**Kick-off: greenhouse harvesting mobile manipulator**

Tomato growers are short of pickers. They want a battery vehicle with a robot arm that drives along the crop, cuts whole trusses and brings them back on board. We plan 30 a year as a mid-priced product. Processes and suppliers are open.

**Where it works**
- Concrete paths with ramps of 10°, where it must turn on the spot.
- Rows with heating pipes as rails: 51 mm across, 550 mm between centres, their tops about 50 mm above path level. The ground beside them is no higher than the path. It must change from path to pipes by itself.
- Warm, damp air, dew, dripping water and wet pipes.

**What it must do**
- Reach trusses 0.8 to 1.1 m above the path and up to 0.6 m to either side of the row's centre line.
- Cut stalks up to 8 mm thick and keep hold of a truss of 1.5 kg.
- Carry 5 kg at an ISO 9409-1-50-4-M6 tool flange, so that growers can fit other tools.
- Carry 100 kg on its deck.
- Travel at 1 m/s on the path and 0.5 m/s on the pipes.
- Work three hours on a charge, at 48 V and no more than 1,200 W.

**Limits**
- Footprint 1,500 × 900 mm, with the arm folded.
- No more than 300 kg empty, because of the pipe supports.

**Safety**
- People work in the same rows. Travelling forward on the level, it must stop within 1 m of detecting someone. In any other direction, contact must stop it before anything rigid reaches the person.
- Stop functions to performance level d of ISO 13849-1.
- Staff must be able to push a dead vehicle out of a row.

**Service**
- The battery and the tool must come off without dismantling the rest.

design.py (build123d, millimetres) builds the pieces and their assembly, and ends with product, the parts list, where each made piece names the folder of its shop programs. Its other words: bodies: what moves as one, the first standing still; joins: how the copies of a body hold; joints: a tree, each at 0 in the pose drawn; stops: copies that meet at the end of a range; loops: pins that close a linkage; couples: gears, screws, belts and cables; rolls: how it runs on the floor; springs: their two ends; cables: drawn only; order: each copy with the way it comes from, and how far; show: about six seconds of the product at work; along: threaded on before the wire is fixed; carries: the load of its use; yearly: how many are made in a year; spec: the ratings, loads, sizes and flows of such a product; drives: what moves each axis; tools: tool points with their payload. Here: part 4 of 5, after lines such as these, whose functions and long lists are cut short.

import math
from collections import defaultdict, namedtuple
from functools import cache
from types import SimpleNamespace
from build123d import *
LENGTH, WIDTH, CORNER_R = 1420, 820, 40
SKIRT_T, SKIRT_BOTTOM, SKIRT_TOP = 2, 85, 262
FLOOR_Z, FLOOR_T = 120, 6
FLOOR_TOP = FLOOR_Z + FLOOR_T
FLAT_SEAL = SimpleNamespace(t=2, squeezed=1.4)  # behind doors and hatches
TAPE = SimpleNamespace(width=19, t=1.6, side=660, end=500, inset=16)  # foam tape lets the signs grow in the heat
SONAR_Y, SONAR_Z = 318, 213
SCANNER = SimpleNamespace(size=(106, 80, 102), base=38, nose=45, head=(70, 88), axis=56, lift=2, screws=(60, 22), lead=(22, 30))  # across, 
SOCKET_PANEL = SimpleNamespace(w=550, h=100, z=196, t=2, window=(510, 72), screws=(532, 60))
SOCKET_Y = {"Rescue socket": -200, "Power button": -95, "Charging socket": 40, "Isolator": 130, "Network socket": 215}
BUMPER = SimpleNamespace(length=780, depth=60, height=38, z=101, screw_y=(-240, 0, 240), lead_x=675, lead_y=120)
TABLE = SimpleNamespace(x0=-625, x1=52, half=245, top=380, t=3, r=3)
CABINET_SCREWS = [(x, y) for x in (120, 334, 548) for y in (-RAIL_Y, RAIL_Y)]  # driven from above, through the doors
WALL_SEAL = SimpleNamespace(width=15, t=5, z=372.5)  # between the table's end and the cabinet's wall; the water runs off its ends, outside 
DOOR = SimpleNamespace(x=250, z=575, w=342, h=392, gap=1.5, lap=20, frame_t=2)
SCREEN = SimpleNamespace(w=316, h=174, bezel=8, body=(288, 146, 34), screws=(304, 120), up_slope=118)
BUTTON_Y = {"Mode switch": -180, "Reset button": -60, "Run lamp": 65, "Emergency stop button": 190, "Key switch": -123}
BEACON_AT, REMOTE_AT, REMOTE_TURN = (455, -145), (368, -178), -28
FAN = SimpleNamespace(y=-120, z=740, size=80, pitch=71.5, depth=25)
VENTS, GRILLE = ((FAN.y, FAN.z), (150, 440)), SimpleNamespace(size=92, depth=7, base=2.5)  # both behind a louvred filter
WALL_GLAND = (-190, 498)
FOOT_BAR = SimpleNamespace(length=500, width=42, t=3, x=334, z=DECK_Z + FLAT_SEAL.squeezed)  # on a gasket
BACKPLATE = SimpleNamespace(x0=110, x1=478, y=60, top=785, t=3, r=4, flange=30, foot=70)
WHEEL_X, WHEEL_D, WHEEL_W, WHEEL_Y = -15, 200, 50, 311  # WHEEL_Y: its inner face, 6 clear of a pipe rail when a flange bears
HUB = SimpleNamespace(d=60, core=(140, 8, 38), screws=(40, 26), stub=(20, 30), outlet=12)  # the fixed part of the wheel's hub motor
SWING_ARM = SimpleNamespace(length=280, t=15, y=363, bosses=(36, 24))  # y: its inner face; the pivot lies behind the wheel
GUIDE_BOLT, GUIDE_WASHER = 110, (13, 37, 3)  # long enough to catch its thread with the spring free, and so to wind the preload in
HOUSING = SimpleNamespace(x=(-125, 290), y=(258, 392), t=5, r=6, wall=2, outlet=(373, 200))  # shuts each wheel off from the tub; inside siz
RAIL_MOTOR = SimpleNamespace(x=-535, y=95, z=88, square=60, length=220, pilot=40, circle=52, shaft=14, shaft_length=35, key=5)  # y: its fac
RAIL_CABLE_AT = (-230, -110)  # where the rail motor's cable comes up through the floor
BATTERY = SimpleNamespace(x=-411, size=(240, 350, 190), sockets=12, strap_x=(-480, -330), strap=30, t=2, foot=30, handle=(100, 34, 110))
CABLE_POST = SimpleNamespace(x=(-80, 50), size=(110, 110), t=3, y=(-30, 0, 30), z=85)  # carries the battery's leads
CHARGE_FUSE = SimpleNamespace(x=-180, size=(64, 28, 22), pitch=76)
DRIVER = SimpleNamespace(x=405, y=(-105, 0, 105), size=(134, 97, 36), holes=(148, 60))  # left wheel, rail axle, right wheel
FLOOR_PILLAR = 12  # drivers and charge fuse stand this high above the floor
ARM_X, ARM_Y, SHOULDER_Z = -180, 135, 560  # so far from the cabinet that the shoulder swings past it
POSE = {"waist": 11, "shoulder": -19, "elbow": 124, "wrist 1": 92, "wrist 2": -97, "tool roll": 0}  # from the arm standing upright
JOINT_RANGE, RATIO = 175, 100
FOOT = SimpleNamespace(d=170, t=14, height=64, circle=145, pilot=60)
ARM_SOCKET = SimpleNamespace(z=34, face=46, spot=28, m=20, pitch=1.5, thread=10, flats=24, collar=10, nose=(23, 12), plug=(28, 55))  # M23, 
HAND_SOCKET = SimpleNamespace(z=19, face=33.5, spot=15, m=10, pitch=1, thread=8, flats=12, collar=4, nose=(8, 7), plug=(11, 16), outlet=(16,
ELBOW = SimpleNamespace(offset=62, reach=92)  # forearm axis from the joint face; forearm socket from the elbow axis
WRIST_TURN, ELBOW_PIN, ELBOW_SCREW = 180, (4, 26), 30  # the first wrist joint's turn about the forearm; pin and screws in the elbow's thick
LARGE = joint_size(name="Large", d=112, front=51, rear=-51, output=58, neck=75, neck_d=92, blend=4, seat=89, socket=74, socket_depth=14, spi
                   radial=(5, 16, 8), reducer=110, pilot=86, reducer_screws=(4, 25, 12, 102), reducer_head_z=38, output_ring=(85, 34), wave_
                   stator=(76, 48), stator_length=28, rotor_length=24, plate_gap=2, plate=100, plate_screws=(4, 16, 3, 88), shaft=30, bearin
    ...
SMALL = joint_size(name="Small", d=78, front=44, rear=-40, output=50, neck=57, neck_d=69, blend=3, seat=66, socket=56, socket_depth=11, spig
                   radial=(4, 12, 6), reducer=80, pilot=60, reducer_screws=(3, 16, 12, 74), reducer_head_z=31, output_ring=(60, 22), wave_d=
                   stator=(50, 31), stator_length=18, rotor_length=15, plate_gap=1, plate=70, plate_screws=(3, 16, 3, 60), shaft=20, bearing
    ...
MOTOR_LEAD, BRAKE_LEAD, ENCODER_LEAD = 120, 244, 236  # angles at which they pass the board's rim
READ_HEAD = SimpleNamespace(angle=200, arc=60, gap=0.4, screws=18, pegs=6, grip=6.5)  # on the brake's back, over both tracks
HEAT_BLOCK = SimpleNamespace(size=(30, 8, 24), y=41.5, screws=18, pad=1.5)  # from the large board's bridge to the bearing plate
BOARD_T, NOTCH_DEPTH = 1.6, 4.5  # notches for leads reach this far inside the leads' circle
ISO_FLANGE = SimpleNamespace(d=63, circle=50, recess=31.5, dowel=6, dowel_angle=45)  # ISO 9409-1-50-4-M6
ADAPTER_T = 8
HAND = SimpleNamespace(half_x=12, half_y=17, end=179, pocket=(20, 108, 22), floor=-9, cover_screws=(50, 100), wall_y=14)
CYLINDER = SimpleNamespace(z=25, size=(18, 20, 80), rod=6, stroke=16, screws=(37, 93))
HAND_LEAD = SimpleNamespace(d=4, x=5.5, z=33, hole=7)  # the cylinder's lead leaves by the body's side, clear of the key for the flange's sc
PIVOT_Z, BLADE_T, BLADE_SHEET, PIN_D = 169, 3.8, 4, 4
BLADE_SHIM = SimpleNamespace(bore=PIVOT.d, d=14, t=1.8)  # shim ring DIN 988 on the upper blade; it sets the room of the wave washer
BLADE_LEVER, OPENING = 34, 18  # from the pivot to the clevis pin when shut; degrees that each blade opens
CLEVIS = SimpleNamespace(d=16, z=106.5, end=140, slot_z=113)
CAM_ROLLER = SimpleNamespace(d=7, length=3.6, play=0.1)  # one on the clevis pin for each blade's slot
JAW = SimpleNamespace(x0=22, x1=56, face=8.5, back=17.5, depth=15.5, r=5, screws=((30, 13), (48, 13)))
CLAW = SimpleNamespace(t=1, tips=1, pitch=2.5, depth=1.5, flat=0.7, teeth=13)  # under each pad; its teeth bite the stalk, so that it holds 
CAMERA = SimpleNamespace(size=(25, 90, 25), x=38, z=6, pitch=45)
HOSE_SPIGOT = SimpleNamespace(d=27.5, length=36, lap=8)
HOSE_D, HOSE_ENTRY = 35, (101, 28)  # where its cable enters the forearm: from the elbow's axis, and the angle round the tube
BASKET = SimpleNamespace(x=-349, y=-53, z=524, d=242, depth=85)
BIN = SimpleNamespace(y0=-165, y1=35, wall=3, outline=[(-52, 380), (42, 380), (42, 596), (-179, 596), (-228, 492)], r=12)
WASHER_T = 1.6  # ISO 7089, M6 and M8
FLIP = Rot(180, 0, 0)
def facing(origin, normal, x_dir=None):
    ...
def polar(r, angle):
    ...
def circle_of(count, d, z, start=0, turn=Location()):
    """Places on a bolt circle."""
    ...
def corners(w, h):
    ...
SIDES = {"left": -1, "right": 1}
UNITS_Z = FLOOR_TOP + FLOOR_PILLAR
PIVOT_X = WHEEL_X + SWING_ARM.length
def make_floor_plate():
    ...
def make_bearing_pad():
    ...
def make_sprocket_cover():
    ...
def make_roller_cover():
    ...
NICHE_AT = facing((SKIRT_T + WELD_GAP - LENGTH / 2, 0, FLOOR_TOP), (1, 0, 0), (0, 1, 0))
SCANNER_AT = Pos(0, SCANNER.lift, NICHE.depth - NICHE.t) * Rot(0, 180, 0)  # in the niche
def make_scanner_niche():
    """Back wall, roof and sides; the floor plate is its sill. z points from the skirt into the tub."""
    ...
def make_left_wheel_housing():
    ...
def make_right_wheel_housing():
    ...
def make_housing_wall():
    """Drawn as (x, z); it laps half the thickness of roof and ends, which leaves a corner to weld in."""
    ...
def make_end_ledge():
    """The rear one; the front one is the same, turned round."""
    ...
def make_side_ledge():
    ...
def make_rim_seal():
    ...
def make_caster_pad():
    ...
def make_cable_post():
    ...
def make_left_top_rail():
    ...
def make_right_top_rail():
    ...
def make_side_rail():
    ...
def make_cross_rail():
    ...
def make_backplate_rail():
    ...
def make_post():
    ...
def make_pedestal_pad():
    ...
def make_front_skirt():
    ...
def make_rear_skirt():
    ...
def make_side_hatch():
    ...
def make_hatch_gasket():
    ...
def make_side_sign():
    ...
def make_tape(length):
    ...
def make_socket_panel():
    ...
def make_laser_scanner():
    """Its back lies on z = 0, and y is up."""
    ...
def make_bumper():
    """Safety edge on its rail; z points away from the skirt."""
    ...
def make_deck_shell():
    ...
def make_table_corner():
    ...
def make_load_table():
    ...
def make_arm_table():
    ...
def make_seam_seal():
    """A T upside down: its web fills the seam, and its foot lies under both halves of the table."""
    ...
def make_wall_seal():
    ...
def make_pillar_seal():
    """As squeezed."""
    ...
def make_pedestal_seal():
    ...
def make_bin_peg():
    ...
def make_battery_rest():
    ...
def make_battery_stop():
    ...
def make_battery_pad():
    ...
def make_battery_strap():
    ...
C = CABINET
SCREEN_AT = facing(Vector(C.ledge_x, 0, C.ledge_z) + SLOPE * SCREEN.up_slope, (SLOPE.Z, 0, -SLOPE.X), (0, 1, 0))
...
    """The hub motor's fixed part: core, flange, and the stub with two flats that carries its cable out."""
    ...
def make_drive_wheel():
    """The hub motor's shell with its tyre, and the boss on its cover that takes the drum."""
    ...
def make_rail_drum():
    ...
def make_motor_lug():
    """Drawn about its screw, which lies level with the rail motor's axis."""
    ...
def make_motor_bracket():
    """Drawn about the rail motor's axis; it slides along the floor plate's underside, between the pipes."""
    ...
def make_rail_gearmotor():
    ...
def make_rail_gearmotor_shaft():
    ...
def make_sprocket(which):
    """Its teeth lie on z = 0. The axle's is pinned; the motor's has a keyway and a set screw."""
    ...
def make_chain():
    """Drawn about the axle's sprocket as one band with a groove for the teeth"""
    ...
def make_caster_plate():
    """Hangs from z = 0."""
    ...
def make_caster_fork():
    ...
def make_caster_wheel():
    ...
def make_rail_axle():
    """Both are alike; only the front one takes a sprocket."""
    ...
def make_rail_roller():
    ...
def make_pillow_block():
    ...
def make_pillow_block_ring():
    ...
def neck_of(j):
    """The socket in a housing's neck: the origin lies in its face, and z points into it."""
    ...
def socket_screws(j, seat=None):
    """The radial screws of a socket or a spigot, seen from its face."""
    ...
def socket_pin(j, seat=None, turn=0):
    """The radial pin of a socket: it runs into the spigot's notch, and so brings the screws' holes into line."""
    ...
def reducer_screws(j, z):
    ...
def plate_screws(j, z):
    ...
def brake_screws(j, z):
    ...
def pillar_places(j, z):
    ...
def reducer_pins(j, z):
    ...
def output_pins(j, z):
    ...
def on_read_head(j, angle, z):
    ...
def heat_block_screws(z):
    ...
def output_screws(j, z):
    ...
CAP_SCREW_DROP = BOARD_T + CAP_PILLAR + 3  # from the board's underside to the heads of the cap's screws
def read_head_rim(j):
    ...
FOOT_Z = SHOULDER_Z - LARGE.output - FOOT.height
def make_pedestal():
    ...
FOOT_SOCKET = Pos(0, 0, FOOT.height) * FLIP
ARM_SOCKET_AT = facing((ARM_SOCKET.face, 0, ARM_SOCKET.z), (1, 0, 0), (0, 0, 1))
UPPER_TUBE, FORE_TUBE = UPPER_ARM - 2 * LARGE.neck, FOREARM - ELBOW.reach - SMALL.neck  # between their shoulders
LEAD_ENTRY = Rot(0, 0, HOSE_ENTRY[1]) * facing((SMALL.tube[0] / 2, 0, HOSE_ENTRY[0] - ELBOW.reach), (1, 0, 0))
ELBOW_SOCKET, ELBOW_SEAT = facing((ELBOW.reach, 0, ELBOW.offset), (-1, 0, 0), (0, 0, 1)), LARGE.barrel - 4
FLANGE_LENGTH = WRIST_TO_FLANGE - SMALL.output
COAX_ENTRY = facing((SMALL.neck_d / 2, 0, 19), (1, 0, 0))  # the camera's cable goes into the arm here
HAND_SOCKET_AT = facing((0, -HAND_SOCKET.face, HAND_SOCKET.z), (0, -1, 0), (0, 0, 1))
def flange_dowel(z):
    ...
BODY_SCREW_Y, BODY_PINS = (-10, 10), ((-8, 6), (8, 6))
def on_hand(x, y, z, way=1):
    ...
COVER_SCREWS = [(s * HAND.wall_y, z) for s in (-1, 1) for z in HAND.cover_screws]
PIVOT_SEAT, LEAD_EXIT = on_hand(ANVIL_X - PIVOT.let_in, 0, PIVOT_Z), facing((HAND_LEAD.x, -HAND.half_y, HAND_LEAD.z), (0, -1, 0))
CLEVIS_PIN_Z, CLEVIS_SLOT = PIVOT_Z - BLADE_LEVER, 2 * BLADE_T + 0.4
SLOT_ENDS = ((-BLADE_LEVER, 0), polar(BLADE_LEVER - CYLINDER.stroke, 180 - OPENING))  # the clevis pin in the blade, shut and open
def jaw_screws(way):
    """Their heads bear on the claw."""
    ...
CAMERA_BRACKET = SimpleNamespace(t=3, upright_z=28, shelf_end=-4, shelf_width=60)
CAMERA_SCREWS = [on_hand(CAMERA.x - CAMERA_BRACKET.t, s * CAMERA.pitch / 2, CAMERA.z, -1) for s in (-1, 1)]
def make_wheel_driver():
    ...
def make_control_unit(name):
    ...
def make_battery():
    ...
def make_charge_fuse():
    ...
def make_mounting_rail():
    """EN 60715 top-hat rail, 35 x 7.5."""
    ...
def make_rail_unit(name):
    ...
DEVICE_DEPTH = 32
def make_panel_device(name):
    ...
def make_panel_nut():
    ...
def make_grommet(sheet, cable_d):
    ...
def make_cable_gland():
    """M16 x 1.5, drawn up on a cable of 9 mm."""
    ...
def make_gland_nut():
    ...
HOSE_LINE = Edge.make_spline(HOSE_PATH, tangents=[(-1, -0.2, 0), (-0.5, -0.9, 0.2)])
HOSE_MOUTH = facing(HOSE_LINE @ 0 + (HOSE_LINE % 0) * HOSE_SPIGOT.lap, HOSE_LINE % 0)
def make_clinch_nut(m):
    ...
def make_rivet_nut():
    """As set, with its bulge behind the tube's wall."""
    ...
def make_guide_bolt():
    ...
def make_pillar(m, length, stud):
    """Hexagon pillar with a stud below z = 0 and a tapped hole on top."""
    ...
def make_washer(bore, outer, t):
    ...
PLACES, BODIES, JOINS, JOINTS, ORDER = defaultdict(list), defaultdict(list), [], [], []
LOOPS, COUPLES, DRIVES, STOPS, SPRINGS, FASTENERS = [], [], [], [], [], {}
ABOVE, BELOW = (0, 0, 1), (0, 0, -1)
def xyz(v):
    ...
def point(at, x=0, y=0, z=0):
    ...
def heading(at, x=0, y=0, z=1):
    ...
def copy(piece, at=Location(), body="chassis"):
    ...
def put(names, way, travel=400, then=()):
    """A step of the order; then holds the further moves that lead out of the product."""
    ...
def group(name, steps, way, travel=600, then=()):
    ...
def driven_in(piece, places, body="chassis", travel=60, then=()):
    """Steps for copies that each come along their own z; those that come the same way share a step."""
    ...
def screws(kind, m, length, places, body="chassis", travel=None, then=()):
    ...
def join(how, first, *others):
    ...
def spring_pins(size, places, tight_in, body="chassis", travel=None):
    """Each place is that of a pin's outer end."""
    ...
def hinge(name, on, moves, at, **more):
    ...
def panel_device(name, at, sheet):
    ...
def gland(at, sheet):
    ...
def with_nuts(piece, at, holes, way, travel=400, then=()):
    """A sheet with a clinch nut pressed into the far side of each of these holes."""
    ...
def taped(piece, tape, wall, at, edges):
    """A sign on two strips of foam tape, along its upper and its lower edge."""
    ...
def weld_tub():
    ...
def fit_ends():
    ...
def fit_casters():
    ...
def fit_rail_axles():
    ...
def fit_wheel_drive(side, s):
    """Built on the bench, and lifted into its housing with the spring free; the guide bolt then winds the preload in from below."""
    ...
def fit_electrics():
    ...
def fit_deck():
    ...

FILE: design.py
def fit_cabinet():
    hood, console, on_wall = copy("Cabinet hood"), copy("Console"), facing((C.x0, 0, 0), (1, 0, 0), (0, 1, 0))
    steps, feet = [put(hood, ABOVE)], {s: Pos(FOOT_BAR.x, s * INNER_HALF, FOOT_BAR.z) * Rot(0, 0, 90 - 90 * s) for s in (-1, 1)}
    for s in (-1, 1):
        steps += with_nuts("Door frame", on_cabinet(s, -C.t - DOOR.frame_t), door_frame_holes(), BELOW, 600)
        steps.append(put(copy("Cabinet foot", feet[s]), BELOW))
    steps += [put(console, (1, 0, 0)), *with_nuts("Back wall", on_wall, back_wall_holes(), (-1, 0, 0))]
    join("weld", hood, "Door frame-1", "Door frame-2", "Cabinet foot-1", "Cabinet foot-2", console, "Back wall-1")  # TIG, ground flush outside
    for k, at in enumerate(feet.values(), 1):
        spacers, gasket = [copy("Cabinet spacer", at * Pos(*p)) for p in FOOT_BAR_SCREWS], copy("Foot gasket", at * Pos(0, 0, -FLAT_SEAL.t))
        steps += [put(spacers, BELOW, 30), put(gasket, BELOW, 30)]
        join("weld", f"Door frame-{k}", f"Cabinet foot-{k}")
        join("press", f"Cabinet foot-{k}", *spacers)
        join("glue", f"Cabinet foot-{k}", gasket)
    steps += driven_in("Wall seal", [facing((C.x0, 0, WALL_SEAL.z), (-1, 0, 0), (0, -1, 0))], travel=30)
    join("glue", "Back wall-1", "Wall seal-1")
    steps += driven_in("Touch screen", [SCREEN_AT]) + screws("Button", 4, 6, [SCREEN_AT * Pos(*p, -C.t) * FLIP for p in corners(*SCREEN.screws)])
    for name, y in BUTTON_Y.items():
        steps += panel_device(name, Pos(LEDGE_X, y, C.ledge_z), C.t)
    steps += panel_device("Beacon", Pos(*BEACON_AT, C.top), C.t)
    fan = facing((C.x0 + C.t, FAN.y, FAN.z), (1, 0, 0), (0, 1, 0))
    grilles = [facing((C.x0, y, z), (-1, 0, 0), (0, -1, 0)) for y, z in VENTS]
    steps += driven_in("Cabinet fan", [fan]) + driven_in("Filter grille", grilles) + screws("Button", 4, 10, [at * Pos(*p, GRILLE.base) for at in grilles for p in corners(FAN.pitch, FAN.pitch)])
    steps += gland(facing((C.x0, *WALL_GLAND), (-1, 0, 0)), C.t)
    steps += taped("End sign", "End tape", console, facing((C.x1, 0, END_SIGN.z), (1, 0, 0), (0, 1, 0)), (-END_SIGN.h / 2, END_SIGN.h / 2))
    ORDER.extend(group("cabinet", steps, ABOVE))
    for x, y in CABINET_SCREWS:  # in through the door, and straight down
        ORDER.extend(driven_in("Flange screw M6x25", [Pos(x, y, FOOT_BAR.z + FOOT_BAR.t)], travel=150, then=[(DOOR.x - x, 0, 0), (0, y, 0)]))
    for s in (-1, 1):
        seat = on_cabinet(s, FLAT_SEAL.squeezed - C.t)
        door, gasket = copy("Service door", seat), copy("Door gasket", seat * Pos(0, 0, -FLAT_SEAL.t))
        join("glue", door, gasket)
        ORDER.extend(group(f"door {s + 2}", [put(door, ABOVE), put(gasket, (0, -s, 0), 30)], (0, s, 0), 60) + screws("Button", 4, 8, [seat * Pos(*p, C.t) for p in DOOR_SCREWS]))


ARM_JOINTS = {}


def clocking_pin(j, socket, owner, body, seat=None, turn=0):
    return spring_pins(ELBOW_PIN if seat else j.socket_pin, [socket * socket_pin(j, seat, turn) * Pos(0, 0, -0.3)], owner, body)


def arm_joint(name, j, case, out, case_body, out_body, case_turns=False):
    """One joint, built on the bench, less its cap. case and out are the places of its housing and of its output; the steps are returned."""
    rotor_body, size = f"{name} rotor", j.name
    front, rear = heading(case), heading(case, z=-1)
    fixed = lambda piece, at=Location(): copy(f"{size} {piece}", case * at, case_body)
    fast = lambda piece, at=Location(): copy(f"{size} {piece}", case * at, rotor_body)
    slow = lambda piece, at=Location(): copy(f"{size} {piece}", out * at, out_body)
    on_case = lambda places: [case * at for at in places]
    body, seal, stator, plate = fixed("housing"), fixed("shaft seal"), fixed("stator"), fixed("bearing plate")
    bearings = [[fixed("bearing outer ring", Pos(0, 0, z)), fast("bearing inner ring", Pos(0, 0, z))] for z in (j.wall_z, j.plate_z - j.bearing_w)]
    inner = [fast("quill bearing outer ring", Pos(0, 0, j.shaft_end)), slow("quill bearing inner ring", Pos(0, 0, j.shaft_end))]
    shaft, key, rotor, spacer, hub, wave, motor_ring = (fast(p) for p in ("motor shaft", "rotor key", "rotor", "rotor spacer", "brake hub", "wave generator", "motor encoder ring"))
    reducer, o_ring, output = fixed("reducer"), fixed("O-ring", Pos(0, 0, j.seat_z + 0.6)), slow("reducer output")
    flange, quill, liner, output_ring = (slow(p) for p in ("output flange", "output shaft", "cable liner", "output encoder ring"))
    steps = [put(body, front), *clocking_pin(j, case * neck_of(j), body, case_body), put(bearings[0], rear, 120), put(stator, rear, 120)]
    steps += group(rotor_body, [put(shaft, front), put(key, heading(case, 1, 0, 0), 30), put(rotor, rear, 80), put(spacer, rear, 80), put(bearings[1], rear, 80)], rear, 150)
    steps.append(put(seal, front, 80))  # only now, its lip greased: while the shaft is pressed home, a sleeve backs the bearing's inner ring through the seal's empty seat
    if j is LARGE:
        seat = case * Pos(0, HEAT_BLOCK.y, j.brake_z) * FLIP
        sink, pad = copy("Heat block", seat, case_body), copy("Gap pad", seat * Pos(0, 0, HEAT_BLOCK.size[2]), case_body)
        join("glue", sink, pad)
        steps += group(f"{name} plate", [put(plate, rear), put(sink, rear, 40), *screws("Sunk", 3, 16, on_case(heat_block_screws(j.plate_z)), case_body), put(pad, rear, 20)], rear, 80)
    else:
        steps.append(put(plate, rear, 80))
    steps += screws("Cap", *j.plate_screws[:2], on_case(plate_screws(j, j.brake_z)), case_body, 50)
    steps += [put([fixed("brake"), hub], rear, 80), *screws("Cap", 3, 16, on_case(brake_screws(j, j.brake_back + 3.5)), case_body, 50), put(motor_ring, rear, 50)]
    steps += spring_pins(j.pin, on_case(reducer_pins(j, j.seat_z + j.pin[1] / 2)), body, case_body, 60)
    steps += [put(o_ring, front, 80), put([reducer, output, wave], front, 80), *screws("Cap", *j.reducer_screws[:2], on_case(reducer_screws(j, j.reducer_head_z)), case_body, 50)]
    steps += spring_pins(j.pin, [out * at for at in output_pins(j, j.output - 0.5)], output, out_body)
    steps += group(f"{name} output", [put(flange, front), put(quill, rear, 50), put(liner, front, 120)], front, 150)
    steps += screws("Cap", *j.output_screws[:2], [out * at for at in output_screws(j, j.output)], out_body, 40) + [put(inner, rear, 50), put(output_ring, rear, 50)]
    steps += [put(fixed("read head"), rear, 50), *screws("Cap", 3, 12, on_case(on_read_head(j, READ_HEAD.screws, j.brake_back - READ_HEAD.grip)), case_body)]
    steps += driven_in("Long pillar", on_case(pillar_places(j, j.brake_z)), case_body, 60) + driven_in(f"{size} joint board", [case * Pos(0, 0, j.board_z) * FLIP], case_body)
    steps += driven_in("Cap pillar", on_case(pillar_places(j, j.board_z - BOARD_T)), case_body)
    cap = copy("Hose cap", case, case_body) if name == "wrist 1" else fixed("cap")
    closing = group(f"{name} cap", [put(cap, rear), put(fixed("gasket"), front, 20)], rear, 50) + screws("Cap", 3, 8, on_case(pillar_places(j, j.board_z - CAP_SCREW_DROP)), case_body)
    join("press", body, seal)
    join("press", shaft, bearings[0][1], bearings[1][1], inner[0])
    join("press", flange, quill)
    join("glue", body, stator, bearings[0][0])  # retaining compound, as on the shafts
    join("glue", plate, bearings[1][0])
    join("glue", shaft, rotor, wave, motor_ring)
    join("glue", quill, liner, output_ring)
    angle, limits = POSE[name], {"rated": 135, "peak": 200, "speed": 150} if j is LARGE else {"rated": 27, "peak": 35, "speed": 180}
    hinge(name, *((out_body, case_body) if case_turns else (case_body, out_body)), case * Pos(0, 0, j.front), range=[-JOINT_RANGE - angle, JOINT_RANGE - angle])
    hinge(rotor_body, case_body, rotor_body, case)
    COUPLES.append({"follows": rotor_body, "drive": name, "ratio": RATIO if case_turns else -RATIO, "between": [wave, reducer if case_turns else output], "unit": True})
    DRIVES.append({"joint": name, "by": [stator, rotor], **limits, "brake": True})
    ARM_JOINTS[name] = SimpleNamespace(j=j, case=case, body=case_body, out_body=out_body, closing=closing)
    return steps


def couple(j, at, body, band="band", seat=None):
    """The radial screws of the socket at that place, and the band over them."""
    m, length, _ = j.radial
    ORDER.extend(screws("Sunk", m, ELBOW_SCREW if seat else length, [at * p for p in socket_screws(j, seat)], body))
    if not seat:
        ORDER.append({"put": [copy(f"{j.name} {band}", at * Pos(0, 0, 0.25), body)], "in_place": "opened"})  # a closed ring: parked on the neck first, then stretched over the screws


def lead_bush(wall, at, body, piece="Coax bush"):
    name = copy(piece, at, body)
    join("press", wall, name)
    return put(name, heading(at), 20)


def build_arm():
    """From the foot to the tool flange; returns the place of the flange's face and that of the forearm."""
    foot = Pos(ARM_X, ARM_Y, FOOT_Z)
    ORDER.extend([put(copy("Arm foot", foot), ABOVE), *clocking_pin(LARGE, foot * FOOT_SOCKET, "Arm foot-1", "chassis")])
    ORDER.extend(screws("Cap", 8, 30, [foot * at for at in circle_of(4, FOOT.circle, FOOT.t, 45)]))
    socket, before = foot * FOOT_SOCKET, "chassis"
    for name, body, zero in (("waist", "shoulder", -90), ("shoulder", "upper arm", 180)):  # these two housings turn on their outputs
        out = socket * Pos(0, 0, -LARGE.output)
        case = out * Rot(0, 0, zero + POSE[name])
        ORDER.extend(group(f"{name} joint", arm_joint(name, LARGE, case, out, body, before, True), heading(socket, z=-1), 40))
        couple(LARGE, socket, before)
        socket, before = case * neck_of(LARGE), body
    ORDER.extend(driven_in("Arm connector", [foot * ARM_SOCKET_AT], travel=30))  # on the waist's leads, whose loop reaches out through its hole

    def tube(piece, j, socket, body, band):
        ORDER.append(put(copy(piece, socket * FLIP, body), heading(socket, z=-1), 40))
        couple(j, socket, body, band)
        return socket * FLIP

    def next_joint(name, j, spigot, body, out_body):
        case = spigot * neck_of(j).inverse()
        out = case * Rot(0, 0, 180 + POSE[name])
        ORDER.extend(group(f"{name} joint", arm_joint(name, j, case, out, body, out_body), heading(spigot), 40))
        couple(j, spigot, body)
        return out * Pos(0, 0, j.output)

    elbow = next_joint("elbow", LARGE, tube("Upper arm tube", LARGE, socket, "upper arm", "band") * Pos(0, 0, UPPER_TUBE), "upper arm", "forearm")
    pins = clocking_pin(LARGE, elbow, "Elbow-1", "forearm", ELBOW_SEAT) + clocking_pin(SMALL, elbow * ELBOW_SOCKET, "Elbow-1", "forearm", turn=WRIST_TURN)
    ORDER.extend(group("elbow casting", driven_in("Elbow", [elbow], "forearm") + pins, heading(elbow), 60))
    couple(LARGE, elbow, "forearm", seat=ELBOW_SEAT)
    forearm = tube("Forearm tube", SMALL, elbow * ELBOW_SOCKET, "forearm", "orange band")
    ORDER.append(lead_bush("Forearm tube-1", forearm * LEAD_ENTRY, "forearm"))
    spigot = forearm * Pos(0, 0, FORE_TUBE) * Rot(0, 0, WRIST_TURN)
    for name, body, out_body in (("wrist 1", "forearm", "wrist 1"), ("wrist 2", "wrist 1", "wrist 2"), ("tool roll", "wrist 2", "hand")):
        spigot = next_joint(name, SMALL, spigot, body, out_body)
    steps = driven_in("Tool flange", [spigot], "hand") + clocking_pin(SMALL, spigot, "Tool flange-1", "hand") + [lead_bush("Tool flange-1", spigot * COAX_ENTRY, "hand")]
    ORDER.extend(group("tool flange", steps, heading(spigot), 60))
    couple(SMALL, spigot, "hand")
    ORDER.extend(driven_in("Hand connector", [spigot * HAND_SOCKET_AT], "hand", 20))
    for a in ARM_JOINTS.values():  # once the trunk is plugged in
        ORDER.extend(a.closing)
    forearm_at = elbow * Pos(0, 0, ELBOW.offset)
    ORDER.append(lead_bush("Hose cap-1", forearm_at * HOSE_MOUTH, "forearm"))
    return spigot * Pos(0, 0, FLANGE_LENGTH), forearm_at


def build_hand(at):
    top, ahead = heading(at, 1, 0, 0), heading(at)
    on = lambda places: [at * p for p in places]
    case, rod, clevis = copy("Cutter cylinder", at, "hand"), copy("Cutter cylinder rod", at, "cutter"), copy("Clevis", at, "cutter")
    steps = [put(copy("Hand body", at, "hand"), top), lead_bush("Hand body-1", at * LEAD_EXIT, "hand", "Lead bush")]
    steps += spring_pins(SMALL.pin, on(Pos(*p, ADAPTER_T - SMALL.pin[1] / 2) * FLIP for p in BODY_PINS), "Hand body-1", "hand")
    steps.append(put(copy("Hand adapter", at, "hand"), heading(at, z=-1), 30))
    steps += screws("Sunk", 4, 20, on(Pos(0, y, -5) * FLIP for y in BODY_SCREW_Y), "hand")
    steps += group("cylinder", [put([case, rod], top), put(clevis, ahead, 30)], top, 60)
    steps += screws("Cap", 3, 8, on(on_hand(-HAND.half_x, 0, z, -1) for z in CYLINDER.screws), "hand")
    for name, way, length in (("lower finger", -1, 20), ("upper finger", 1, 25)):
        blade = at * on_hand(0, 0, PIVOT_Z, way)
        pad = facing(((JAW.x0 + JAW.x1) / 2, JAW.face, -way * (BLADE_T + JAW.depth / 2)), (0, -1, 0), (1, 0, 0))
        parts = [copy("Finger blade", blade, name), copy(f"{name.capitalize()} tip", blade, name), copy("Finger pad", blade * pad, name)]
        claw, under = copy("Finger claw", blade * Pos(0, 0, -way * (BLADE_T + JAW.depth + CLAW.t / 2) - CLAW.t / 2), name), heading(at, -1, 0, 0)
        finger = [put(parts[0], top), put(parts[1], under, 30), put(parts[2], heading(blade, 0, -1, 0), 30), put(claw, under, 30), *screws("Cap", 3, length, [blade * p for p in jaw_screws(way)], name)]
        finger.append(put(copy("Cam roller", blade * Pos(*SLOT_ENDS[0], (BLADE_T - CAM_ROLLER.length) / 2), "cutter"), top, 20))
        steps += group(name, finger, ahead, 14, [[80 * c for c in top]])
        join("glue", *parts[1:])
        hinge(name, "hand", name, blade, range=[-1, OPENING + 1])
        LOOPS.append({"between": [name, "cutter"], "type": "slot", "at": point(at, z=CLEVIS_PIN_Z), "axis": top, "along": heading(blade, SLOT_ENDS[1][0] - SLOT_ENDS[0][0], SLOT_ENDS[1][1], 0)})
    for piece, x in (("Blade shim", BLADE_T), ("Wave washer", BLADE_T + BLADE_SHIM.t)):  # the wave washer keeps the blades pressed together; it is drawn flat
        steps += driven_in(piece, [at * on_hand(x, 0, PIVOT_Z)], "hand")
    steps += driven_in("Blade pivot", [at * PIVOT_SEAT], "hand") + driven_in("Lock nut M6", [at * on_hand(-HAND.half_x, 0, PIVOT_Z, -1)], "hand", 30)
    steps += driven_in("Clevis pin", [at * on_hand(-7, 0, CLEVIS_PIN_Z)], "cutter")
    join("press", clevis, "Clevis pin-1")
    ORDER.extend(driven_in("Flange dowel", [at * flange_dowel(-7)], "hand"))
    join("press", "Tool flange-1", "Flange dowel-1")
    ORDER.extend(group("hand", steps, ahead, 15))
    for seat in circle_of(4, ISO_FLANGE.circle, ADAPTER_T):  # in from the side; the key passes straight down beside the body and the jaws
        ORDER.extend(screws("Cap", 6, 16, [at * seat], "hand", 60, [[60 * c for c in heading(at, seat.position.X, seat.position.Y, 0)]]))
    ORDER.extend(driven_in("Hand plug", [at * Pos(0, 0, -FLANGE_LENGTH) * HAND_SOCKET_AT], "hand", 20))
    camera = [put(copy("Camera bracket", at, "hand"), top), put(copy("Stereo camera", at, "hand"), top, 40), *screws("Button", 3, 8, on(CAMERA_SCREWS), "hand", 12)]
    ORDER.extend(group("camera", camera, top, 60) + screws("Button", 3, 8, on(on_hand(HAND.half_x + CAMERA_BRACKET.t, y, z) for y, z in COVER_SCREWS), "hand"))
    JOINTS.append({"name": "cutter", "type": "slide", "on": "hand", "moves": "cutter", "at": point(at, z=CLEVIS.z), "axis": ahead, "range": [0, CYLINDER.stroke]})
    DRIVES.append({"joint": "cutter", "by": [case, rod], "rated": 300, "peak": 400, "speed": 12, "brake": False})


def load_table():
    crate = copy("Crate", Pos(0, 0, TABLE.top))
    stand, basket = [copy(f"Basket {p}") for p in ("stand", "clip", "knob")], copy("Basket", facing((BASKET.x, BASKET.y, BASKET.z), (0, 1, 0)), "basket")
    remote = copy("Remote control", Pos(*REMOTE_AT, C.top) * Rot(0, 0, REMOTE_TURN))
    ORDER.extend([put(crate, ABOVE), put(stand, ABOVE), put(basket, ABOVE), put(copy("Fruit bin", body="bin"), ABOVE), put(remote, ABOVE)])
    join("rests", crate, "Load table-1", "Arm table-1")
    join("rests", stand[0], crate)
    join("rests", remote, "Cabinet hood-1")
    for body, x, lift in (("bin", BIN.outline[0][0], 250), ("basket", BASKET.x, 60)):
        JOINTS.append({"name": f"{body} lifts off", "type": "slide", "on": "chassis", "moves": body, "at": [x, 0, TABLE.top], "axis": ABOVE, "range": [0, lift], "loose": True})


weld_tub()
fit_ends()
fit_casters()
fit_rail_axles()
for side, sign in SIDES.items():
    fit_wheel_drive(side, sign)
fit_electrics()
fit_deck()
fit_cabinet()
HAND_AT, FOREARM_AT = build_arm()
build_hand(HAND_AT)
ORDER.extend(driven_in("Arm plug", [Pos(ARM_X, ARM_Y, FOOT_Z) * ARM_SOCKET_AT], travel=30))
ORDER.append({"put": [copy("Hose", FOREARM_AT, "forearm")], "in_place": "wound"})
for holder in ("Wrist hose holder", "Elbow hose holder"):
    ORDER.append({"put": [copy(holder, FOREARM_AT, "forearm")], "in_place": "opened"})
    join("clamp", f"{holder}-1", "Hose-1", "Forearm tube-1")
load_table()


# ================================================================ cables
# Rails: 48 V from the battery (60 A fuse), through the isolator and the 50 A breaker. Minus runs from the breaker straight to its bar in the fuse block, and is the return of
#   every branch, of the precharge and of the rescue line; only plus is switched. Each branch has its own fuse in the fuse block: behind the two contactors, the three drivers
#   and the arm controller (20 A each); ahead of them, 5 A each, the converters for 24 V, 5 A (safety relay, scanner, tilt sensor, contactor coils, chassis board, screen, fan, the arm controller's logic)
#   and 12 V, 10 A (computer), and the rescue line. The latching power button switches both converters on and off. The charging socket has its own 15 A fuse at the battery.
# Each hub motor and the rail motor, with brake and encoder: its own driver, by one hybrid cable.
# Each arm joint's motor, brake and the read head of its two encoders: its own joint board, by three plugged leads.
#   The trunk runs from the socket in the foot from board to board, to the socket in the tool flange; the cutter's cylinder plugs in there, and ends the bus:
#   two PTFE cores for 48 V (2.5 mm2 to the elbow, 1.5 mm2 beyond),
#   and a signal lead with CAN and the rescue line. It bears 15 A, and 30 A for two seconds: any two large joints at their peak together; the controller plans its moves within that.
#   Each lead is drawn through its output shaft on the bench, before its contacts go into their plugs; the other end's plugs pass the next neck and the window in its bearing plate.
# Stop button, both bumpers, the scanner and the remote's stop: each a two-channel input of the safety relay, which also watches the speed by the drivers' encoder signals.
#   The tilt sensor takes two more inputs, nose down and tail down, and so lowers the speed limit on the way down a ramp.
#   The relay drops both contactors and the enable (STO) of the drivers and the arm controller; the brakes then close.
#   The contactors' mirror contacts lie in the reset button's circuit, so a welded one bars a restart. The precharge unit fills the drives through 10 ohms before the second one closes.
#   The key switch and an output of the chassis board lie in series with the relay's supply: key, sonars and the board's watchdog each cut the drives.
# Rescue: held against its spring, the mode switch feeds the rescue line, which reaches no bridge. It frees the three wheel brakes, so that the vehicle can be pushed,
#   and wakes the joint boards, which open the one brake that is chosen on the screen, with its motor shorted as a damper. The arm controller passes it and minus straight through.
#   When the battery is flat, a portable pack in the rescue socket feeds the line between its fuse and the mode switch; the isolator is off then, so that the pack does not feed the battery.
# Sonars, mode switch, run lamp, and beacon with the remote's receiver: the chassis board. CAN runs from it through the drivers to the computer; both ends are terminated.
# Camera, screen, network socket and the scanner's data: the computer. The camera's coax carries its power too; it passes through all six joints, and by the hose from the wrist to the elbow.
# Outside the arm, leads of several cores are drawn as one cable; plugs and cable ties are left out
CABLES, BLACK, RED, GREY = [], "black rubber", "#b01c18 plastic", "grey plastic"
BEND = 3.2  # diameters


def rounded(d, route):
    """A cable's points from the corners of its way, each (body, place), with an arc at every corner."""
    ways = [(Vector(b[1]) - Vector(a[1])).normalized() for a, b in zip(route, route[1:])]
    points = [[route[0][0], xyz(route[0][1]), xyz(ways[0])]]
    for (body, corner), before, after in zip(route[1:], ways, ways[1:]):
        cut = BEND * d * math.tan(math.radians(before.get_angle(after)) / 2)
        ends = [(Vector(corner) - before * cut, before), (Vector(corner) + after * cut, after)] if cut > 1.5 else [(corner, (before + after).normalized())]
        points += [[body, xyz(p), xyz(way)] for p, way in ends]
    return points + [[route[-1][0], xyz(route[-1][1]), xyz(ways[-1])]]


def cable(d, finish, *route):
    """A corner that names no body lies on the chassis."""
    CABLES.append({"d": d, "finish": finish, "through": rounded(d, [c if len(c) == 2 else ("chassis", c) for c in route])})


def terminal(unit, u=0, v=0):
    """A place on the front of a unit on the backplate."""
    if unit in DIN_UNITS:
        x, _, depth = DIN_UNITS[unit]
        return x + u, BACKPLATE.y - depth + 15, DIN_RAIL.at[1] + v
    if unit in CONTROLS:
        (x, z), size = CONTROLS[unit].at, CONTROLS[unit].size
        return x + u, BACKPLATE.y - size[2], z + v
    (x, z), (u, v) = CHASSIS_BOARD.at, CHASSIS_PLUGS[unit]
    return x + u, BACKPLATE.y - CHASSIS_BOARD.pillar - CHASSIS_BOARD.t, z + v


def patch(d, finish, start, end, y):
    """From one terminal to another, in front of the units."""
    cable(d, finish, start, (start[0], y, start[2]), (end[0], y, end[2]), end)


def riser(d, finish, below, x, y, end):
    """From the tub up through the deck at (x, y) to a terminal."""
    top = [(x, y, end[2])] if x == end[0] else [(x, y, C.bottom + 20), (end[0], y, end[2])]
    cable(d, finish, *below, *([] if (x, y) == below[-1][:2] else [(x, y, below[-1][2])]), *top, end)


def wire_power():
    x, z = BATTERY.x + BATTERY.size[0] / 2 + BATTERY.sockets, FLOOR_TOP + CABLE_POST.z
    minus, charge, plus = CABLE_POST.y
    panel, pz, switch = LENGTH / 2 - SKIRT_T - DEVICE_DEPTH, SOCKET_PANEL.z, SOCKET_Y["Isolator"]
    cable(7, RED, (x, plus, z), (580, plus, z), (580, switch - 4, pz), (panel, switch - 4, pz))
    riser(7, RED, [(panel, switch + 4, pz), (630, switch + 4, pz), (630, switch + 4, 270)], 470, -130, terminal("Breaker", -9, 34))
    riser(7, BLACK, [(x, minus, z), (184, minus, z)], 184, -110, terminal("Breaker", 9, 34))
    (x0, x1), top = (CHARGE_FUSE.x + u for u in (-20, 20)), UNITS_Z + CHARGE_FUSE.size[2]
    cable(7, BLACK, (x, charge, z), (x0, charge, z), (x0, charge, top))
    cable(7, BLACK, (x1, charge, top), (x1, charge, z), (600, charge, z), (630, SOCKET_Y["Charging socket"], pz), (panel, SOCKET_Y["Charging socket"], pz))
    patch(7, RED, terminal("Breaker", -9, -34), terminal("Contactor", 0, 34), -80)  # plus, through both contactors to the switched bar
    patch(7, RED, terminal("Contactor", 0, -34), terminal("Second contactor", 0, 34), -80)
    patch(7, RED, terminal("Second contactor", 0, -34), terminal("Fuse block", 14, 30), -92)
    patch(5, RED, terminal("Breaker", -9, -42), terminal("Fuse block", 0, 30), -112)  # plus, to the unswitched bar
    patch(7, BLACK, terminal("Breaker", 9, -34), terminal("Fuse block", -14, 30), -104)  # minus, straight to its bar
    for v in (42, -42):  # across the second contactor's pole
        patch(4, RED, terminal("Precharge unit", 0, v), terminal("Second contactor", 0, v), -40)
    for unit, u, y in (("Converter 24 V", -6, -68), ("Converter 12 V", 6, -60)):
        patch(5, BLACK, terminal("Fuse block", u, 41), terminal(unit, 0, 34), y)
    patch(9, BLACK, terminal("Fuse block", 0, -40), terminal("Arm controller", 130, 50), -100)
    patch(5, BLACK, terminal("Converter 12 V", 0, -34), terminal("Computer", 65, 40), -72)
    patch(4, BLACK, terminal("Converter 24 V", -12, -30), terminal("Safety relay", 0, 40), -60)
    patch(4, BLACK, terminal("Converter 24 V", 12, -30), terminal("supply"), -55)
    patch(4, BLACK, terminal("Converter 24 V", 0, -30), terminal("Arm controller", 42, 50), -76)
    for unit, u, y in (("Contactor", -6, -58), ("Second contactor", 0, -52), ("Precharge unit", 6, -64)):  # coils and mirror contacts
        patch(4, BLACK, terminal("Safety relay", u, 30), terminal(unit, 0 if unit == "Precharge unit" else -18, -27), y)
    fan, supply = (C.x0 + C.t + FAN.depth / 2, FAN.y, FAN.z - FAN.size / 2), terminal("Converter 24 V", -12, -40)
    cable(3, BLACK, fan, (*fan[:2], 670), (supply[0], FAN.y, 670), (supply[0], -45, supply[2]), supply)
    for d, u, end in ((4, -60, terminal("Converter 24 V", 12, -40)), (6, -90, terminal("Computer", 65, -40))):
        back = SCREEN_AT * Pos(u, -40, -SCREEN.body[2])
        bend = point(back, z=-45)
        cable(d, BLACK, point(back), bend, (end[0], bend[1], end[2]), end)


def wire_wheels():
    z, (front, rear), hybrid = UNITS_Z + DRIVER.size[2] / 2, (DRIVER.x + s * DRIVER.size[0] / 2 for s in (-1, 1)), "#e8781c plastic"
    for side, s in SIDES.items():  # along the swing arm to its pivot, and out of the housing
        along, (y, up), drive = s * (SWING_ARM.y + SWING_ARM.t + 6.5), HOUSING.outlet, f"{side} drive"
        cable(8, hybrid, (drive, (WHEEL_X + HUB.stub[0] / 2, along, WHEEL_D / 2)), (drive, (PIVOT_X - 15, along, WHEEL_D / 2)), (PIVOT_X - 25, s * y, up), (325, s * y, up),
              (325, s * 290, up + 10), (308, s * 135, up + 10), (308, s * 135, z), (front, s * 135, z))
    m, (x, y) = RAIL_MOTOR, RAIL_CABLE_AT
    cable(8, hybrid, (m.x + m.square / 2 + 14, y, m.z), (x, y, m.z), (x, y, 170), (130, y, 170), (240, 0, z), (front, 0, z))
    for k, y in enumerate(DRIVER.y):
        riser(7, BLACK, [(rear, y + 15, z), (rear + 32, y + 15, z), (rear + 32, y + 15, 236 + 9 * k)], 448, -150 - 9 * k, terminal("Fuse block", 12 * k - 12, -28))
    for first, second in zip(DRIVER.y, DRIVER.y[1:]):  # CAN, enable, encoder signals and rescue line, from driver to driver
        cable(5, GREY, (rear, first + 38, z), (rear + 22, first + 38, z), (rear + 22, second - 20, z), (rear, second - 20, z))
    top = UNITS_Z + DRIVER.size[2]
    for x, y, end in ((345, DRIVER.y[0] + 20, terminal("CAN")), (360, DRIVER.y[0] + 10, terminal("Safety relay", 0, -40)), (375, DRIVER.y[-1], terminal("Computer", 65, 15))):
        riser(4, GREY, [(x, y, top), (x, y, 225)] if y > 0 else [(x, y, top)], x, min(y, -70), end)

def wire_signals():
    patch(4, GREY, terminal("safety relay"), terminal("Safety relay", 6, 40), -66)
    patch(4, GREY, terminal("Safety relay", 0, -28), terminal("Arm controller", 14, 60), -70)  # enable
    patch(4, GREY, terminal("Tilt sensor"), terminal("Safety relay", 16, -34), -64)
    patch(4, GREY, terminal("Converter 24 V", 9, 42), terminal("Converter 12 V", -9, 42), -42)  # on and off
    patch(5, GREY, terminal("Computer", -65, -40), terminal("Arm controller", -97, 10), -80)
    y, end = BUTTON_Y["Key switch"], terminal("Safety relay", -6, 40)
    cable(4, GREY, (LEDGE_X, y, C.ledge_z - DEVICE_DEPTH), (LEDGE_X, y, 541), (480, y, 541), (end[0], y, end[2]), end)
    panel, pz = LENGTH / 2 - SKIRT_T - DEVICE_DEPTH, SOCKET_PANEL.z
    for k, (name, end) in enumerate((("Rescue socket", terminal("Fuse block", 9, -35)), ("Power button", terminal("Converter 12 V", 12, -40)), ("Network socket", terminal("Computer", 33, -40)))):
        y = SOCKET_Y[name]
        riser(4, GREY, [(panel, y, pz), (645, y, pz), (645, y, 276 + 6 * k)], 480 + 10 * k, -112 - 6 * k, end)
    y, z = BUTTON_Y["Mode switch"], C.ledge_z - DEVICE_DEPTH  # the rescue line: from its fuse, to the arm controller, and to the drivers
    for u, v, end in ((6, 0, terminal("Fuse block", 17, -40)), (0, -6, terminal("Arm controller", 130, -20))):
        cable(3, RED, (LEDGE_X + u, y + v, z), (LEDGE_X + u, y + v, 540), (end[0], y + v, end[2]), end)
    cable(3, RED, (LEDGE_X - 6, y, z), (LEDGE_X - 6, y, 500), (460, y - 10, 400), (460, y - 10, 230), (460, DRIVER.y[0] - 20, 200), (460, DRIVER.y[0] - 20, UNITS_Z + DRIVER.size[2]))
    for k, (end, s) in enumerate(corners(2, 2)):
        x, y, z = end * (LENGTH / 2 - DEVICE_DEPTH), s * SONAR_Y, SONAR_Z
        way = [(-640, y, z), (-640, s * 275, 295), (80, s * 275, 295), (80, s * 150, 295)] if end < 0 else [(635, y, z), (635, s * 150, 290)]
        riser(4, GREY, [(x, y, z), *way], 370 + 7 * k if end < 0 else 495 + 7 * k, -160 - 6 * k, terminal(f"sonar {k + 1}"))
    y = BUMPER.lead_y
    for end, u in ((-1, -6), (1, 6)):
        way = [(end * BUMPER.lead_x, end * y, z) for z in (BUMPER.z, 170)] + ([(-640, -205, 170), (-160, -205, 170), (-160, -195, 290)] if end < 0 else [])
        riser(4, GREY, [(end * LENGTH / 2, end * y, BUMPER.z), *way], 284 if end < 0 else 520, -190, terminal("Safety relay", u, -28))
    ends = (terminal("Mode switch"), terminal("Safety relay", 6, -40), terminal("Run lamp"), terminal("Safety relay", -6, -40))
    for k, (y, end) in enumerate(zip(BUTTON_Y.values(), ends)):
        z, plane = 565 - 6 * k, -140 + 8 * k
        cable(4, GREY, (LEDGE_X, y, C.ledge_z - DEVICE_DEPTH), (LEDGE_X, y, z), (530, y, z), (480, plane, z), (end[0], plane, end[2]), end)
    end = terminal("Beacon")
    cable(4, GREY, (*BEACON_AT, C.top - DEVICE_DEPTH), (*BEACON_AT, end[2]), (end[0], -60, end[2]), end)
    (x, y), end = BEACON_AT, terminal("Safety relay", 16, 40)  # the remote's stop contacts
    cable(4, GREY, (x - 6, y, C.top - DEVICE_DEPTH), (x - 6, y, end[2]), (end[0], y, end[2]), end)
    x, y, z = point(NICHE_AT * SCANNER_AT, SCANNER.size[0] / 2, *SCANNER.lead)  # the scanner's supply, outputs and data; the data go on to the computer
    riser(7, GREY, [(x, y, z), (x, -135, z), (-600, -195, 160), (-125, -195, 160), (-125, -178, 275)], 298, -178, terminal("Safety relay", -16, -34))
    patch(4, GREY, terminal("Safety relay", -16, -42), terminal("Computer", 33, 40), -64)


# The trunk's leads: plug, side of the plug, place in the output shaft and place in the neck, the last two for a core of 2 mm.
TRUNK = {"plus": ("power", 1, (-1.4, 1.1), 1.2), "minus": ("power", -1, (-1.4, -1.1), -1.2), "signal": ("signal", 0, (0.9, -1.7), -3.7), "coax": (None, 0, (1.1, 1.5), 3.5)}
SIGNAL_D, COAX_D, CUTTER_CORE = 2.4, 1.8, 1.2


def in_joint(a, x, y, z):
    return a.body, point(a.case, x, y, z)


def over_board(a, x, y, height):
    return in_joint(a, x, y, a.j.board_z - BOARD_T - height)


def into_plug(a, plug, d, start, side=(0, 0)):
    """From the board's rim or its bore at start, over, and straight down into a plug."""
    x, y, socket, mated = a.j.plugs[plug]
    level, end = mated + BEND * d + 0.1, (x + side[0], side[1] - y)
    return [over_board(a, *start, level), over_board(a, *end, level), over_board(a, *end, socket)]


def in_shaft(a, lead):
    return [c * a.j.core / 2 for c in TRUNK[lead][2]]


def in_neck(a, lead):
    return a.j.cable_r, TRUNK[lead][3] * a.j.core / 2


def shaft_way(a, lead):
    """From the output to the board; the lead twists along the output shaft."""
    return [(a.out_body, point(a.case, *in_shaft(a, lead), a.j.output)), in_joint(a, *in_shaft(a, lead), a.j.plate_z)]


def neck_way(a, lead):
    return [in_joint(a, *in_neck(a, lead), 0)]


def through_elbow(lead):
    y = 1.35 * TRUNK[lead][3]
    return [("forearm", point(FOREARM_AT, *p)) for p in ((0, y, -20), (25, y, 0))]


def wire_joint(a):
    j, rim = a.j, lambda angle, across=0: (Rot(0, 0, angle) * Pos(a.j.cable_r, across)).position
    for k in (-1, 0, 1):
        start, (x, y, _) = (Rot(0, 0, MOTOR_LEAD) * Pos(j.lead_r, k * j.phase)).position, rim(MOTOR_LEAD, k * j.phase)
        cable(j.phase, RED, in_joint(a, start.X, start.Y, j.wall_z - j.stator_length), in_joint(a, x, y, j.brake_z + 2), *into_plug(a, "motor", j.phase, (x, y), (-k * (7.6 if j is LARGE else 4), 0)))
    for plug, d, angle, start, z in (("brake", 1.4, BRAKE_LEAD, polar(j.brake / 2, BRAKE_LEAD), j.brake_back + 5), ("encoder", 1.8, ENCODER_LEAD, polar(read_head_rim(j), ENCODER_LEAD - 12), j.brake_back - 4)):
        x, y, _ = rim(angle)
        cable(d, BLACK, in_joint(a, *start, z), in_joint(a, x, y, z), *into_plug(a, plug, d, (x, y)))


def wire_arm():
    joints, foot, socket = list(ARM_JOINTS.values()), Pos(ARM_X, ARM_Y, FOOT_Z), HAND_AT * Pos(0, 0, -FLANGE_LENGTH) * HAND_SOCKET_AT

    def in_foot(lead):
        """From the connector's back round a service loop, and up to the waist's shaft."""
        y, s = 1.35 * TRUNK[lead][3], ARM_SOCKET
        loop = [point(foot, x, y, z) for x, z in ((s.face - s.thread, s.z), (18, s.z), (18, 4), (-18, 4), (-18, 28))]
        return [("chassis", p) for p in loop + [point(joints[0].case, *in_shaft(joints[0], lead), LARGE.output + 18)]]

    # The arm's hybrid cable loops down on to the table, and runs under the bin's nose to its plug.
    (y, z), start, low = WALL_GLAND, terminal("Arm controller", -110, WALL_GLAND[1] - CONTROLS["Arm controller"].at[1]), TABLE.top + 5
    plug = point(foot * ARM_SOCKET_AT, z=ARM_SOCKET.collar + 1 + ARM_SOCKET.plug[1])
    cable(9, BLACK, start, (start[0], y, z), (16, y, z), (-28, y, 532), (-95, y, 537), (-150, y, 508), (-172, y, 460), (-105, y, 402), (-88, -140, low), (-100, 40, low),
          (plug[0] + 32, ARM_Y, low), (plug[0] + 32, *plug[1:]), plug)
    patch(3, BLACK, terminal("Computer", -33, -40), terminal("Arm controller", -69, 30), -70)  # the camera's coax, which the hybrid cable takes on
    for a in joints:
        wire_joint(a)
    for lead, finish in (("plus", RED), ("minus", BLACK), ("signal", GREY)):
        plug, side, *_ = TRUNK[lead]
        size = lambda a: SIGNAL_D if lead == "signal" else a.j.core if a else CUTTER_CORE
        by_neck = lambda a, d: neck_way(a, lead) + into_plug(a, f"neck {plug}", d, in_neck(a, lead), (0, side * a.j.core))
        by_shaft = lambda a, d: shaft_way(a, lead) + into_plug(a, f"quill {plug}", d, in_shaft(a, lead), (0, side * a.j.core))
        route = in_foot(lead)
        for k, (a, after) in enumerate(zip(joints, joints[1:] + [None])):
            coming, going = (by_shaft, by_neck) if k < 2 else (by_neck, by_shaft)
            cable(size(a), finish, *route, *coming(a, size(a)))
            route = going(a, size(after))[::-1] + (through_elbow(lead) if k == 2 else [])
        x, y = in_shaft(a, lead)
        cable(size(None), finish, *route, ("hand", point(a.case, x, y, SMALL.output + HAND_SOCKET.z + y)), ("hand", point(socket, y, x, -HAND_SOCKET.thread)))
    (out, along), h = HAND_SOCKET.outlet, HAND_LEAD  # the cylinder's own lead, from its plug
    cable(h.d, BLACK, *[("hand", p) for p in (point(socket, along, 0, out), point(socket, along + 10, 0, out), point(HAND_AT, h.x, -HAND_SOCKET.face - out, h.z), point(HAND_AT, h.x, -CYLINDER.size[1] / 2, h.z))])

    # The camera's coax: into the tool flange, through the wrist, by the hose to the forearm, and down inside the three large joints.
    on_forearm = lambda *places: [("forearm", point(FOREARM_AT, *p)) for p in places]
    across_cap = lambda a: [over_board(a, *p, 13) for p in (in_shaft(a, "coax"), (a.j.plugs["neck power"][0], 4.5 * a.j.core), in_neck(a, "coax"))]
    shaft_to_neck = lambda a: shaft_way(a, "coax") + across_cap(a) + neck_way(a, "coax")
    x, back, entry = CAMERA.x + CAMERA.size[0] / 2, CAMERA.z - CAMERA.size[2] / 2, COAX_ENTRY.position.Z - FLANGE_LENGTH
    route = [("hand", point(HAND_AT, *p)) for p in ((x, 0, back), (x, 0, entry), (20, 0, entry), (in_shaft(joints[5], "coax")[0], 1.5, entry))]
    wrist, level = joints[3], HOSE_MOUTH.position.Z + SMALL.board_z - BOARD_T
    route += shaft_to_neck(joints[5]) + shaft_to_neck(joints[4]) + shaft_way(wrist, "coax") + [over_board(wrist, *p, level) for p in (in_shaft(wrist, "coax"), (7, -6.2))]
    route += on_forearm(point(HOSE_MOUTH, z=-HOSE_SPIGOT.length), HOSE_MOUTH.position, *[HOSE_LINE @ (k / 24) for k in range(1, 24)])
    x, angle = HOSE_ENTRY
    across, out = polar(60, -angle)[::-1]
    route += on_forearm((x, across, out), (x, across / 6, out / 6)) + through_elbow("coax")[::-1]
    cable(COAX_D, BLACK, *route, *shaft_to_neck(joints[2]), *shaft_to_neck(joints[1])[::-1], *shaft_to_neck(joints[0])[::-1], *in_foot("coax")[::-1])


wire_power()
wire_wheels()
wire_signals()
wire_arm()
LANYARD_X, LANYARD_Y = 432, -C.half - 3
cable(2.5, RED, (REMOTE_AT[0] + 32, REMOTE_AT[1] - 57, C.top + 6), (LANYARD_X, LANYARD_Y, C.top + 5), (LANYARD_X + 3, LANYARD_Y, 765), (LANYARD_X - 11, LANYARD_Y, 695), (LANYARD_X + 13, LANYARD_Y, 695), (LANYARD_X + 6, LANYARD_Y, 765))

if __name__ == "__main__":
    assembly = Compound(children=[
        PLACES["Floor plate"][0] * make_floor_plate(),  # Floor plate-1
        *[at * make_side_rail() for at in PLACES["Side rail"]],  # Side rail
        *[at * make_post() for at in PLACES["Post"]],  # Post
        PLACES["Left top rail"][0] * make_left_top_rail(),  # Left top rail-1
        PLACES["Right top rail"][0] * make_right_top_rail(),  # Right top rail-1
        *[at * make_cross_rail() for at in PLACES["Cross rail"]],  # Cross rail
        *[at * make_backplate_rail() for at in PLACES["Backplate rail"]],  # Backplate rail
        PLACES["Pedestal pad"][0] * make_pedestal_pad(),  # Pedestal pad-1
        *[at * make_battery_stop() for at in PLACES["Battery stop"]],  # Battery stop
        *[at * make_battery_rest() for at in PLACES["Battery rest"]],  # Battery rest
        *[at * make_motor_lug() for at in PLACES["Motor lug"]],  # Motor lug
        PLACES["Scanner niche"][0] * make_scanner_niche(),  # Scanner niche-1
        PLACES["Laser scanner"][0] * make_laser_scanner(),  # Laser scanner-1
        *[at * make_caster_pad() for at in PLACES["Caster pad"]],  # Caster pad
        *[at * make_cable_post() for at in PLACES["Cable post"]],  # Cable post
        *[at * make_left_wheel_housing() for at in PLACES["Left wheel housing"]],  # Left wheel housing
        *[at * make_right_wheel_housing() for at in PLACES["Right wheel housing"]],  # Right wheel housing
        *[at * make_housing_wall() for at in PLACES["Housing wall"]],  # Housing wall
        *[at * make_bearing_pad() for at in PLACES["Bearing pad"]],  # Bearing pad
        *[at * make_roller_cover() for at in PLACES["Roller cover"]],  # Roller cover
        *[at * make_sprocket_cover() for at in PLACES["Sprocket cover"]],  # Sprocket cover
        *[at * make_end_ledge() for at in PLACES["End ledge"]],  # End ledge
        *[at * make_side_ledge() for at in PLACES["Side ledge"]],  # Side ledge
        PLACES["Front skirt"][0] * make_front_skirt(),  # Front skirt-1
        *[at * make_clinch_nut(4) for at in PLACES["Clinch nut M4"]],  # Clinch nut M4
        PLACES["Rear skirt"][0] * make_rear_skirt(),  # Rear skirt-1
        *[at * make_rivet_nut() for at in PLACES["Rivet nut"]],  # Rivet nut
        *[at * make_grommet(FLOOR_T, 4) for at in PLACES["Floor grommet"]],  # Floor grommet
        *[at * make_bumper() for at in PLACES["Bumper"]],  # Bumper
        *[at * make_panel_device("Sonar") for at in PLACES["Sonar"]],  # Sonar
        *[at * make_panel_nut() for at in PLACES["Panel nut"]],  # Panel nut
        PLACES["Socket panel"][0] * make_socket_panel(),  # Socket panel-1
        PLACES["Key switch"][0] * make_panel_device("Key switch"),  # Key switch-1
        PLACES["Power button"][0] * make_panel_device("Power button"),  # Power button-1
        PLACES["Charging socket"][0] * make_panel_device("Charging socket"),  # Charging socket-1
        PLACES["Isolator"][0] * make_panel_device("Isolator"),  # Isolator-1
        PLACES["Network socket"][0] * make_panel_device("Network socket"),  # Network socket-1
        PLACES["Rescue socket"][0] * make_panel_device("Rescue socket"),  # Rescue socket-1
        *[at * make_caster_plate() for at in PLACES["Caster plate"]],  # Caster plate
        *[at * make_caster_fork() for at in PLACES["Caster fork"]],  # Caster fork
        *[at * make_caster_wheel() for at in PLACES["Caster wheel"]],  # Caster wheel
        *[at * make_rail_axle() for at in PLACES["Rail axle"]],  # Rail axle
        *[at * make_pillow_block() for at in PLACES["Pillow block"]],  # Pillow block
        *[at * make_pillow_block_ring() for at in PLACES["Pillow block ring"]],  # Pillow block ring
        *[at * make_rail_roller() for at in PLACES["Rail roller"]],  # Rail roller
        *[at * make_sprocket("axle") for at in PLACES["Axle sprocket"]],  # Axle sprocket
        *[at * make_sprocket("motor") for at in PLACES["Motor sprocket"]],  # Motor sprocket
        *[at * make_chain() for at in PLACES["Chain"]],  # Chain
        *[at * make_rail_gearmotor() for at in PLACES["Rail gearmotor"]],  # Rail gearmotor
        *[at * make_rail_gearmotor_shaft() for at in PLACES["Rail gearmotor shaft"]],  # Rail gearmotor shaft
        *[at * make_washer(10.5, 20, 2) for at in PLACES["Washer M10"]],  # Washer M10
        *[at * make_swing_arm() for at in PLACES["Swing arm"]],  # Swing arm
        *[at * make_pivot_shaft() for at in PLACES["Pivot shaft"]],  # Pivot shaft
        *[at * make_washer(*GUIDE_WASHER) for at in PLACES["Guide washer"]],  # Guide washer
        *[at * make_grommet(HOUSING.t, 8) for at in PLACES["Housing grommet"]],  # Housing grommet
        *[at * make_grommet(FLOOR_T, 8) for at in PLACES["Motor grommet"]],  # Motor grommet
        *[at * make_charge_fuse() for at in PLACES["Charge fuse"]],  # Charge fuse
        *[at * make_wheel_gearmotor() for at in PLACES["Wheel gearmotor"]],  # Wheel gearmotor
        *[at * make_motor_bracket() for at in PLACES["Motor bracket"]],  # Motor bracket
        *[at * make_drive_wheel() for at in PLACES["Drive wheel"]],  # Drive wheel
        *[at * make_rail_drum() for at in PLACES["Rail drum"]],  # Rail drum
        *[at * make_spring_shelf() for at in PLACES["Spring shelf"]],  # Spring shelf
        *[at * make_suspension_spring() for at in PLACES["Suspension spring"]],  # Suspension spring
        *[at * make_spring_seat() for at in PLACES["Spring seat"]],  # Spring seat
        *[at * make_guide_bolt() for at in PLACES["Guide bolt"]],  # Guide bolt
        *[at * make_grommet(CABLE_POST.t, 7) for at in PLACES["Post grommet"]],  # Post grommet
        PLACES["Battery"][0] * make_battery(),  # Battery-1
        *[at * make_battery_strap() for at in PLACES["Battery strap"]],  # Battery strap
        *[at * make_battery_pad() for at in PLACES["Battery pad"]],  # Battery pad
        *[at * make_wheel_driver() for at in PLACES["Wheel driver"]],  # Wheel driver
        *[at * make_pillar(4, FLOOR_PILLAR, 6) for at in PLACES["Floor pillar"]],  # Floor pillar
        PLACES["Backplate"][0] * make_backplate(),  # Backplate-1
        *[at * make_clinch_nut(3) for at in PLACES["Clinch nut M3"]],  # Clinch nut M3
        PLACES["Arm controller"][0] * make_control_unit("Arm controller"),  # Arm controller-1
        PLACES["Computer"][0] * make_control_unit("Computer"),  # Computer-1
        PLACES["Tilt sensor"][0] * make_control_unit("Tilt sensor"),  # Tilt sensor-1
        *[at * make_pillar(3, 10, 6) for at in PLACES["Short pillar"]],  # Short pillar
        PLACES["Chassis board"][0] * make_chassis_board(),  # Chassis board-1
        PLACES["Mounting rail"][0] * make_mounting_rail(),  # Mounting rail-1
        PLACES["Breaker"][0] * make_rail_unit("Breaker"),  # Breaker-1
        PLACES["Contactor"][0] * make_rail_unit("Contactor"),  # Contactor-1
        *[at * make_rail_unit("Second contactor") for at in PLACES["Second contactor"]],  # Second contactor
        *[at * make_rail_unit("Precharge unit") for at in PLACES["Precharge unit"]],  # Precharge unit
        *[at * make_backplate_stay() for at in PLACES["Backplate stay"]],  # Backplate stay
        PLACES["Safety relay"][0] * make_rail_unit("Safety relay"),  # Safety relay-1
        PLACES["Converter 24 V"][0] * make_rail_unit("Converter 24 V"),  # Converter 24 V-1
        PLACES["Converter 12 V"][0] * make_rail_unit("Converter 12 V"),  # Converter 12 V-1
        PLACES["Fuse block"][0] * make_rail_unit("Fuse block"),  # Fuse block-1
        *[at * make_washer(6.4, 12, WASHER_T) for at in PLACES["Washer M6"]],  # Washer M6
        *[at * make_pillar(6, 26, 12) for at in PLACES["Table pillar"]],  # Table pillar
        *[at * make_rim_seal() for at in PLACES["Rim seal"]],  # Rim seal
        *[at * make_seam_seal() for at in PLACES["Seam seal"]],  # Seam seal
        PLACES["Wall seal"][0] * make_wall_seal(),  # Wall seal-1
        *[at * make_pillar_seal() for at in PLACES["Pillar seal"]],  # Pillar seal
        *[at * make_pedestal_seal() for at in PLACES["Pedestal seal"]],  # Pedestal seal
        *[at * make_hatch_gasket() for at in PLACES["Hatch gasket"]],  # Hatch gasket
        PLACES["Deck shell"][0] * make_deck_shell(),  # Deck shell-1
        PLACES["Arm table"][0] * make_arm_table(),  # Arm table-1
        *[at * make_cable_gland() for at in PLACES["Cable gland"]],  # Cable gland
        *[at * make_gland_nut() for at in PLACES["Gland nut"]],  # Gland nut
        *[at * make_bin_peg() for at in PLACES["Bin peg"]],  # Bin peg
        PLACES["Load table"][0] * make_load_table(),  # Load table-1
        *[at * make_table_corner() for at in PLACES["Table corner"]],  # Table corner
        PLACES["Pedestal"][0] * make_pedestal(),  # Pedestal-1
        *[at * make_side_hatch() for at in PLACES["Side hatch"]],  # Side hatch
        *[at * make_tape(TAPE.side) for at in PLACES["Side tape"]],  # Side tape
        *[at * make_side_sign() for at in PLACES["Side sign"]],  # Side sign
        PLACES["Cabinet hood"][0] * make_cabinet_hood(),  # Cabinet hood-1
        PLACES["Console"][0] * make_console(),  # Console-1
        PLACES["Back wall"][0] * make_back_wall(),  # Back wall-1
        *[at * make_door_frame() for at in PLACES["Door frame"]],  # Door frame
        *[at * make_cabinet_foot() for at in PLACES["Cabinet foot"]],  # Cabinet foot
        *[at * make_foot_gasket() for at in PLACES["Foot gasket"]],  # Foot gasket
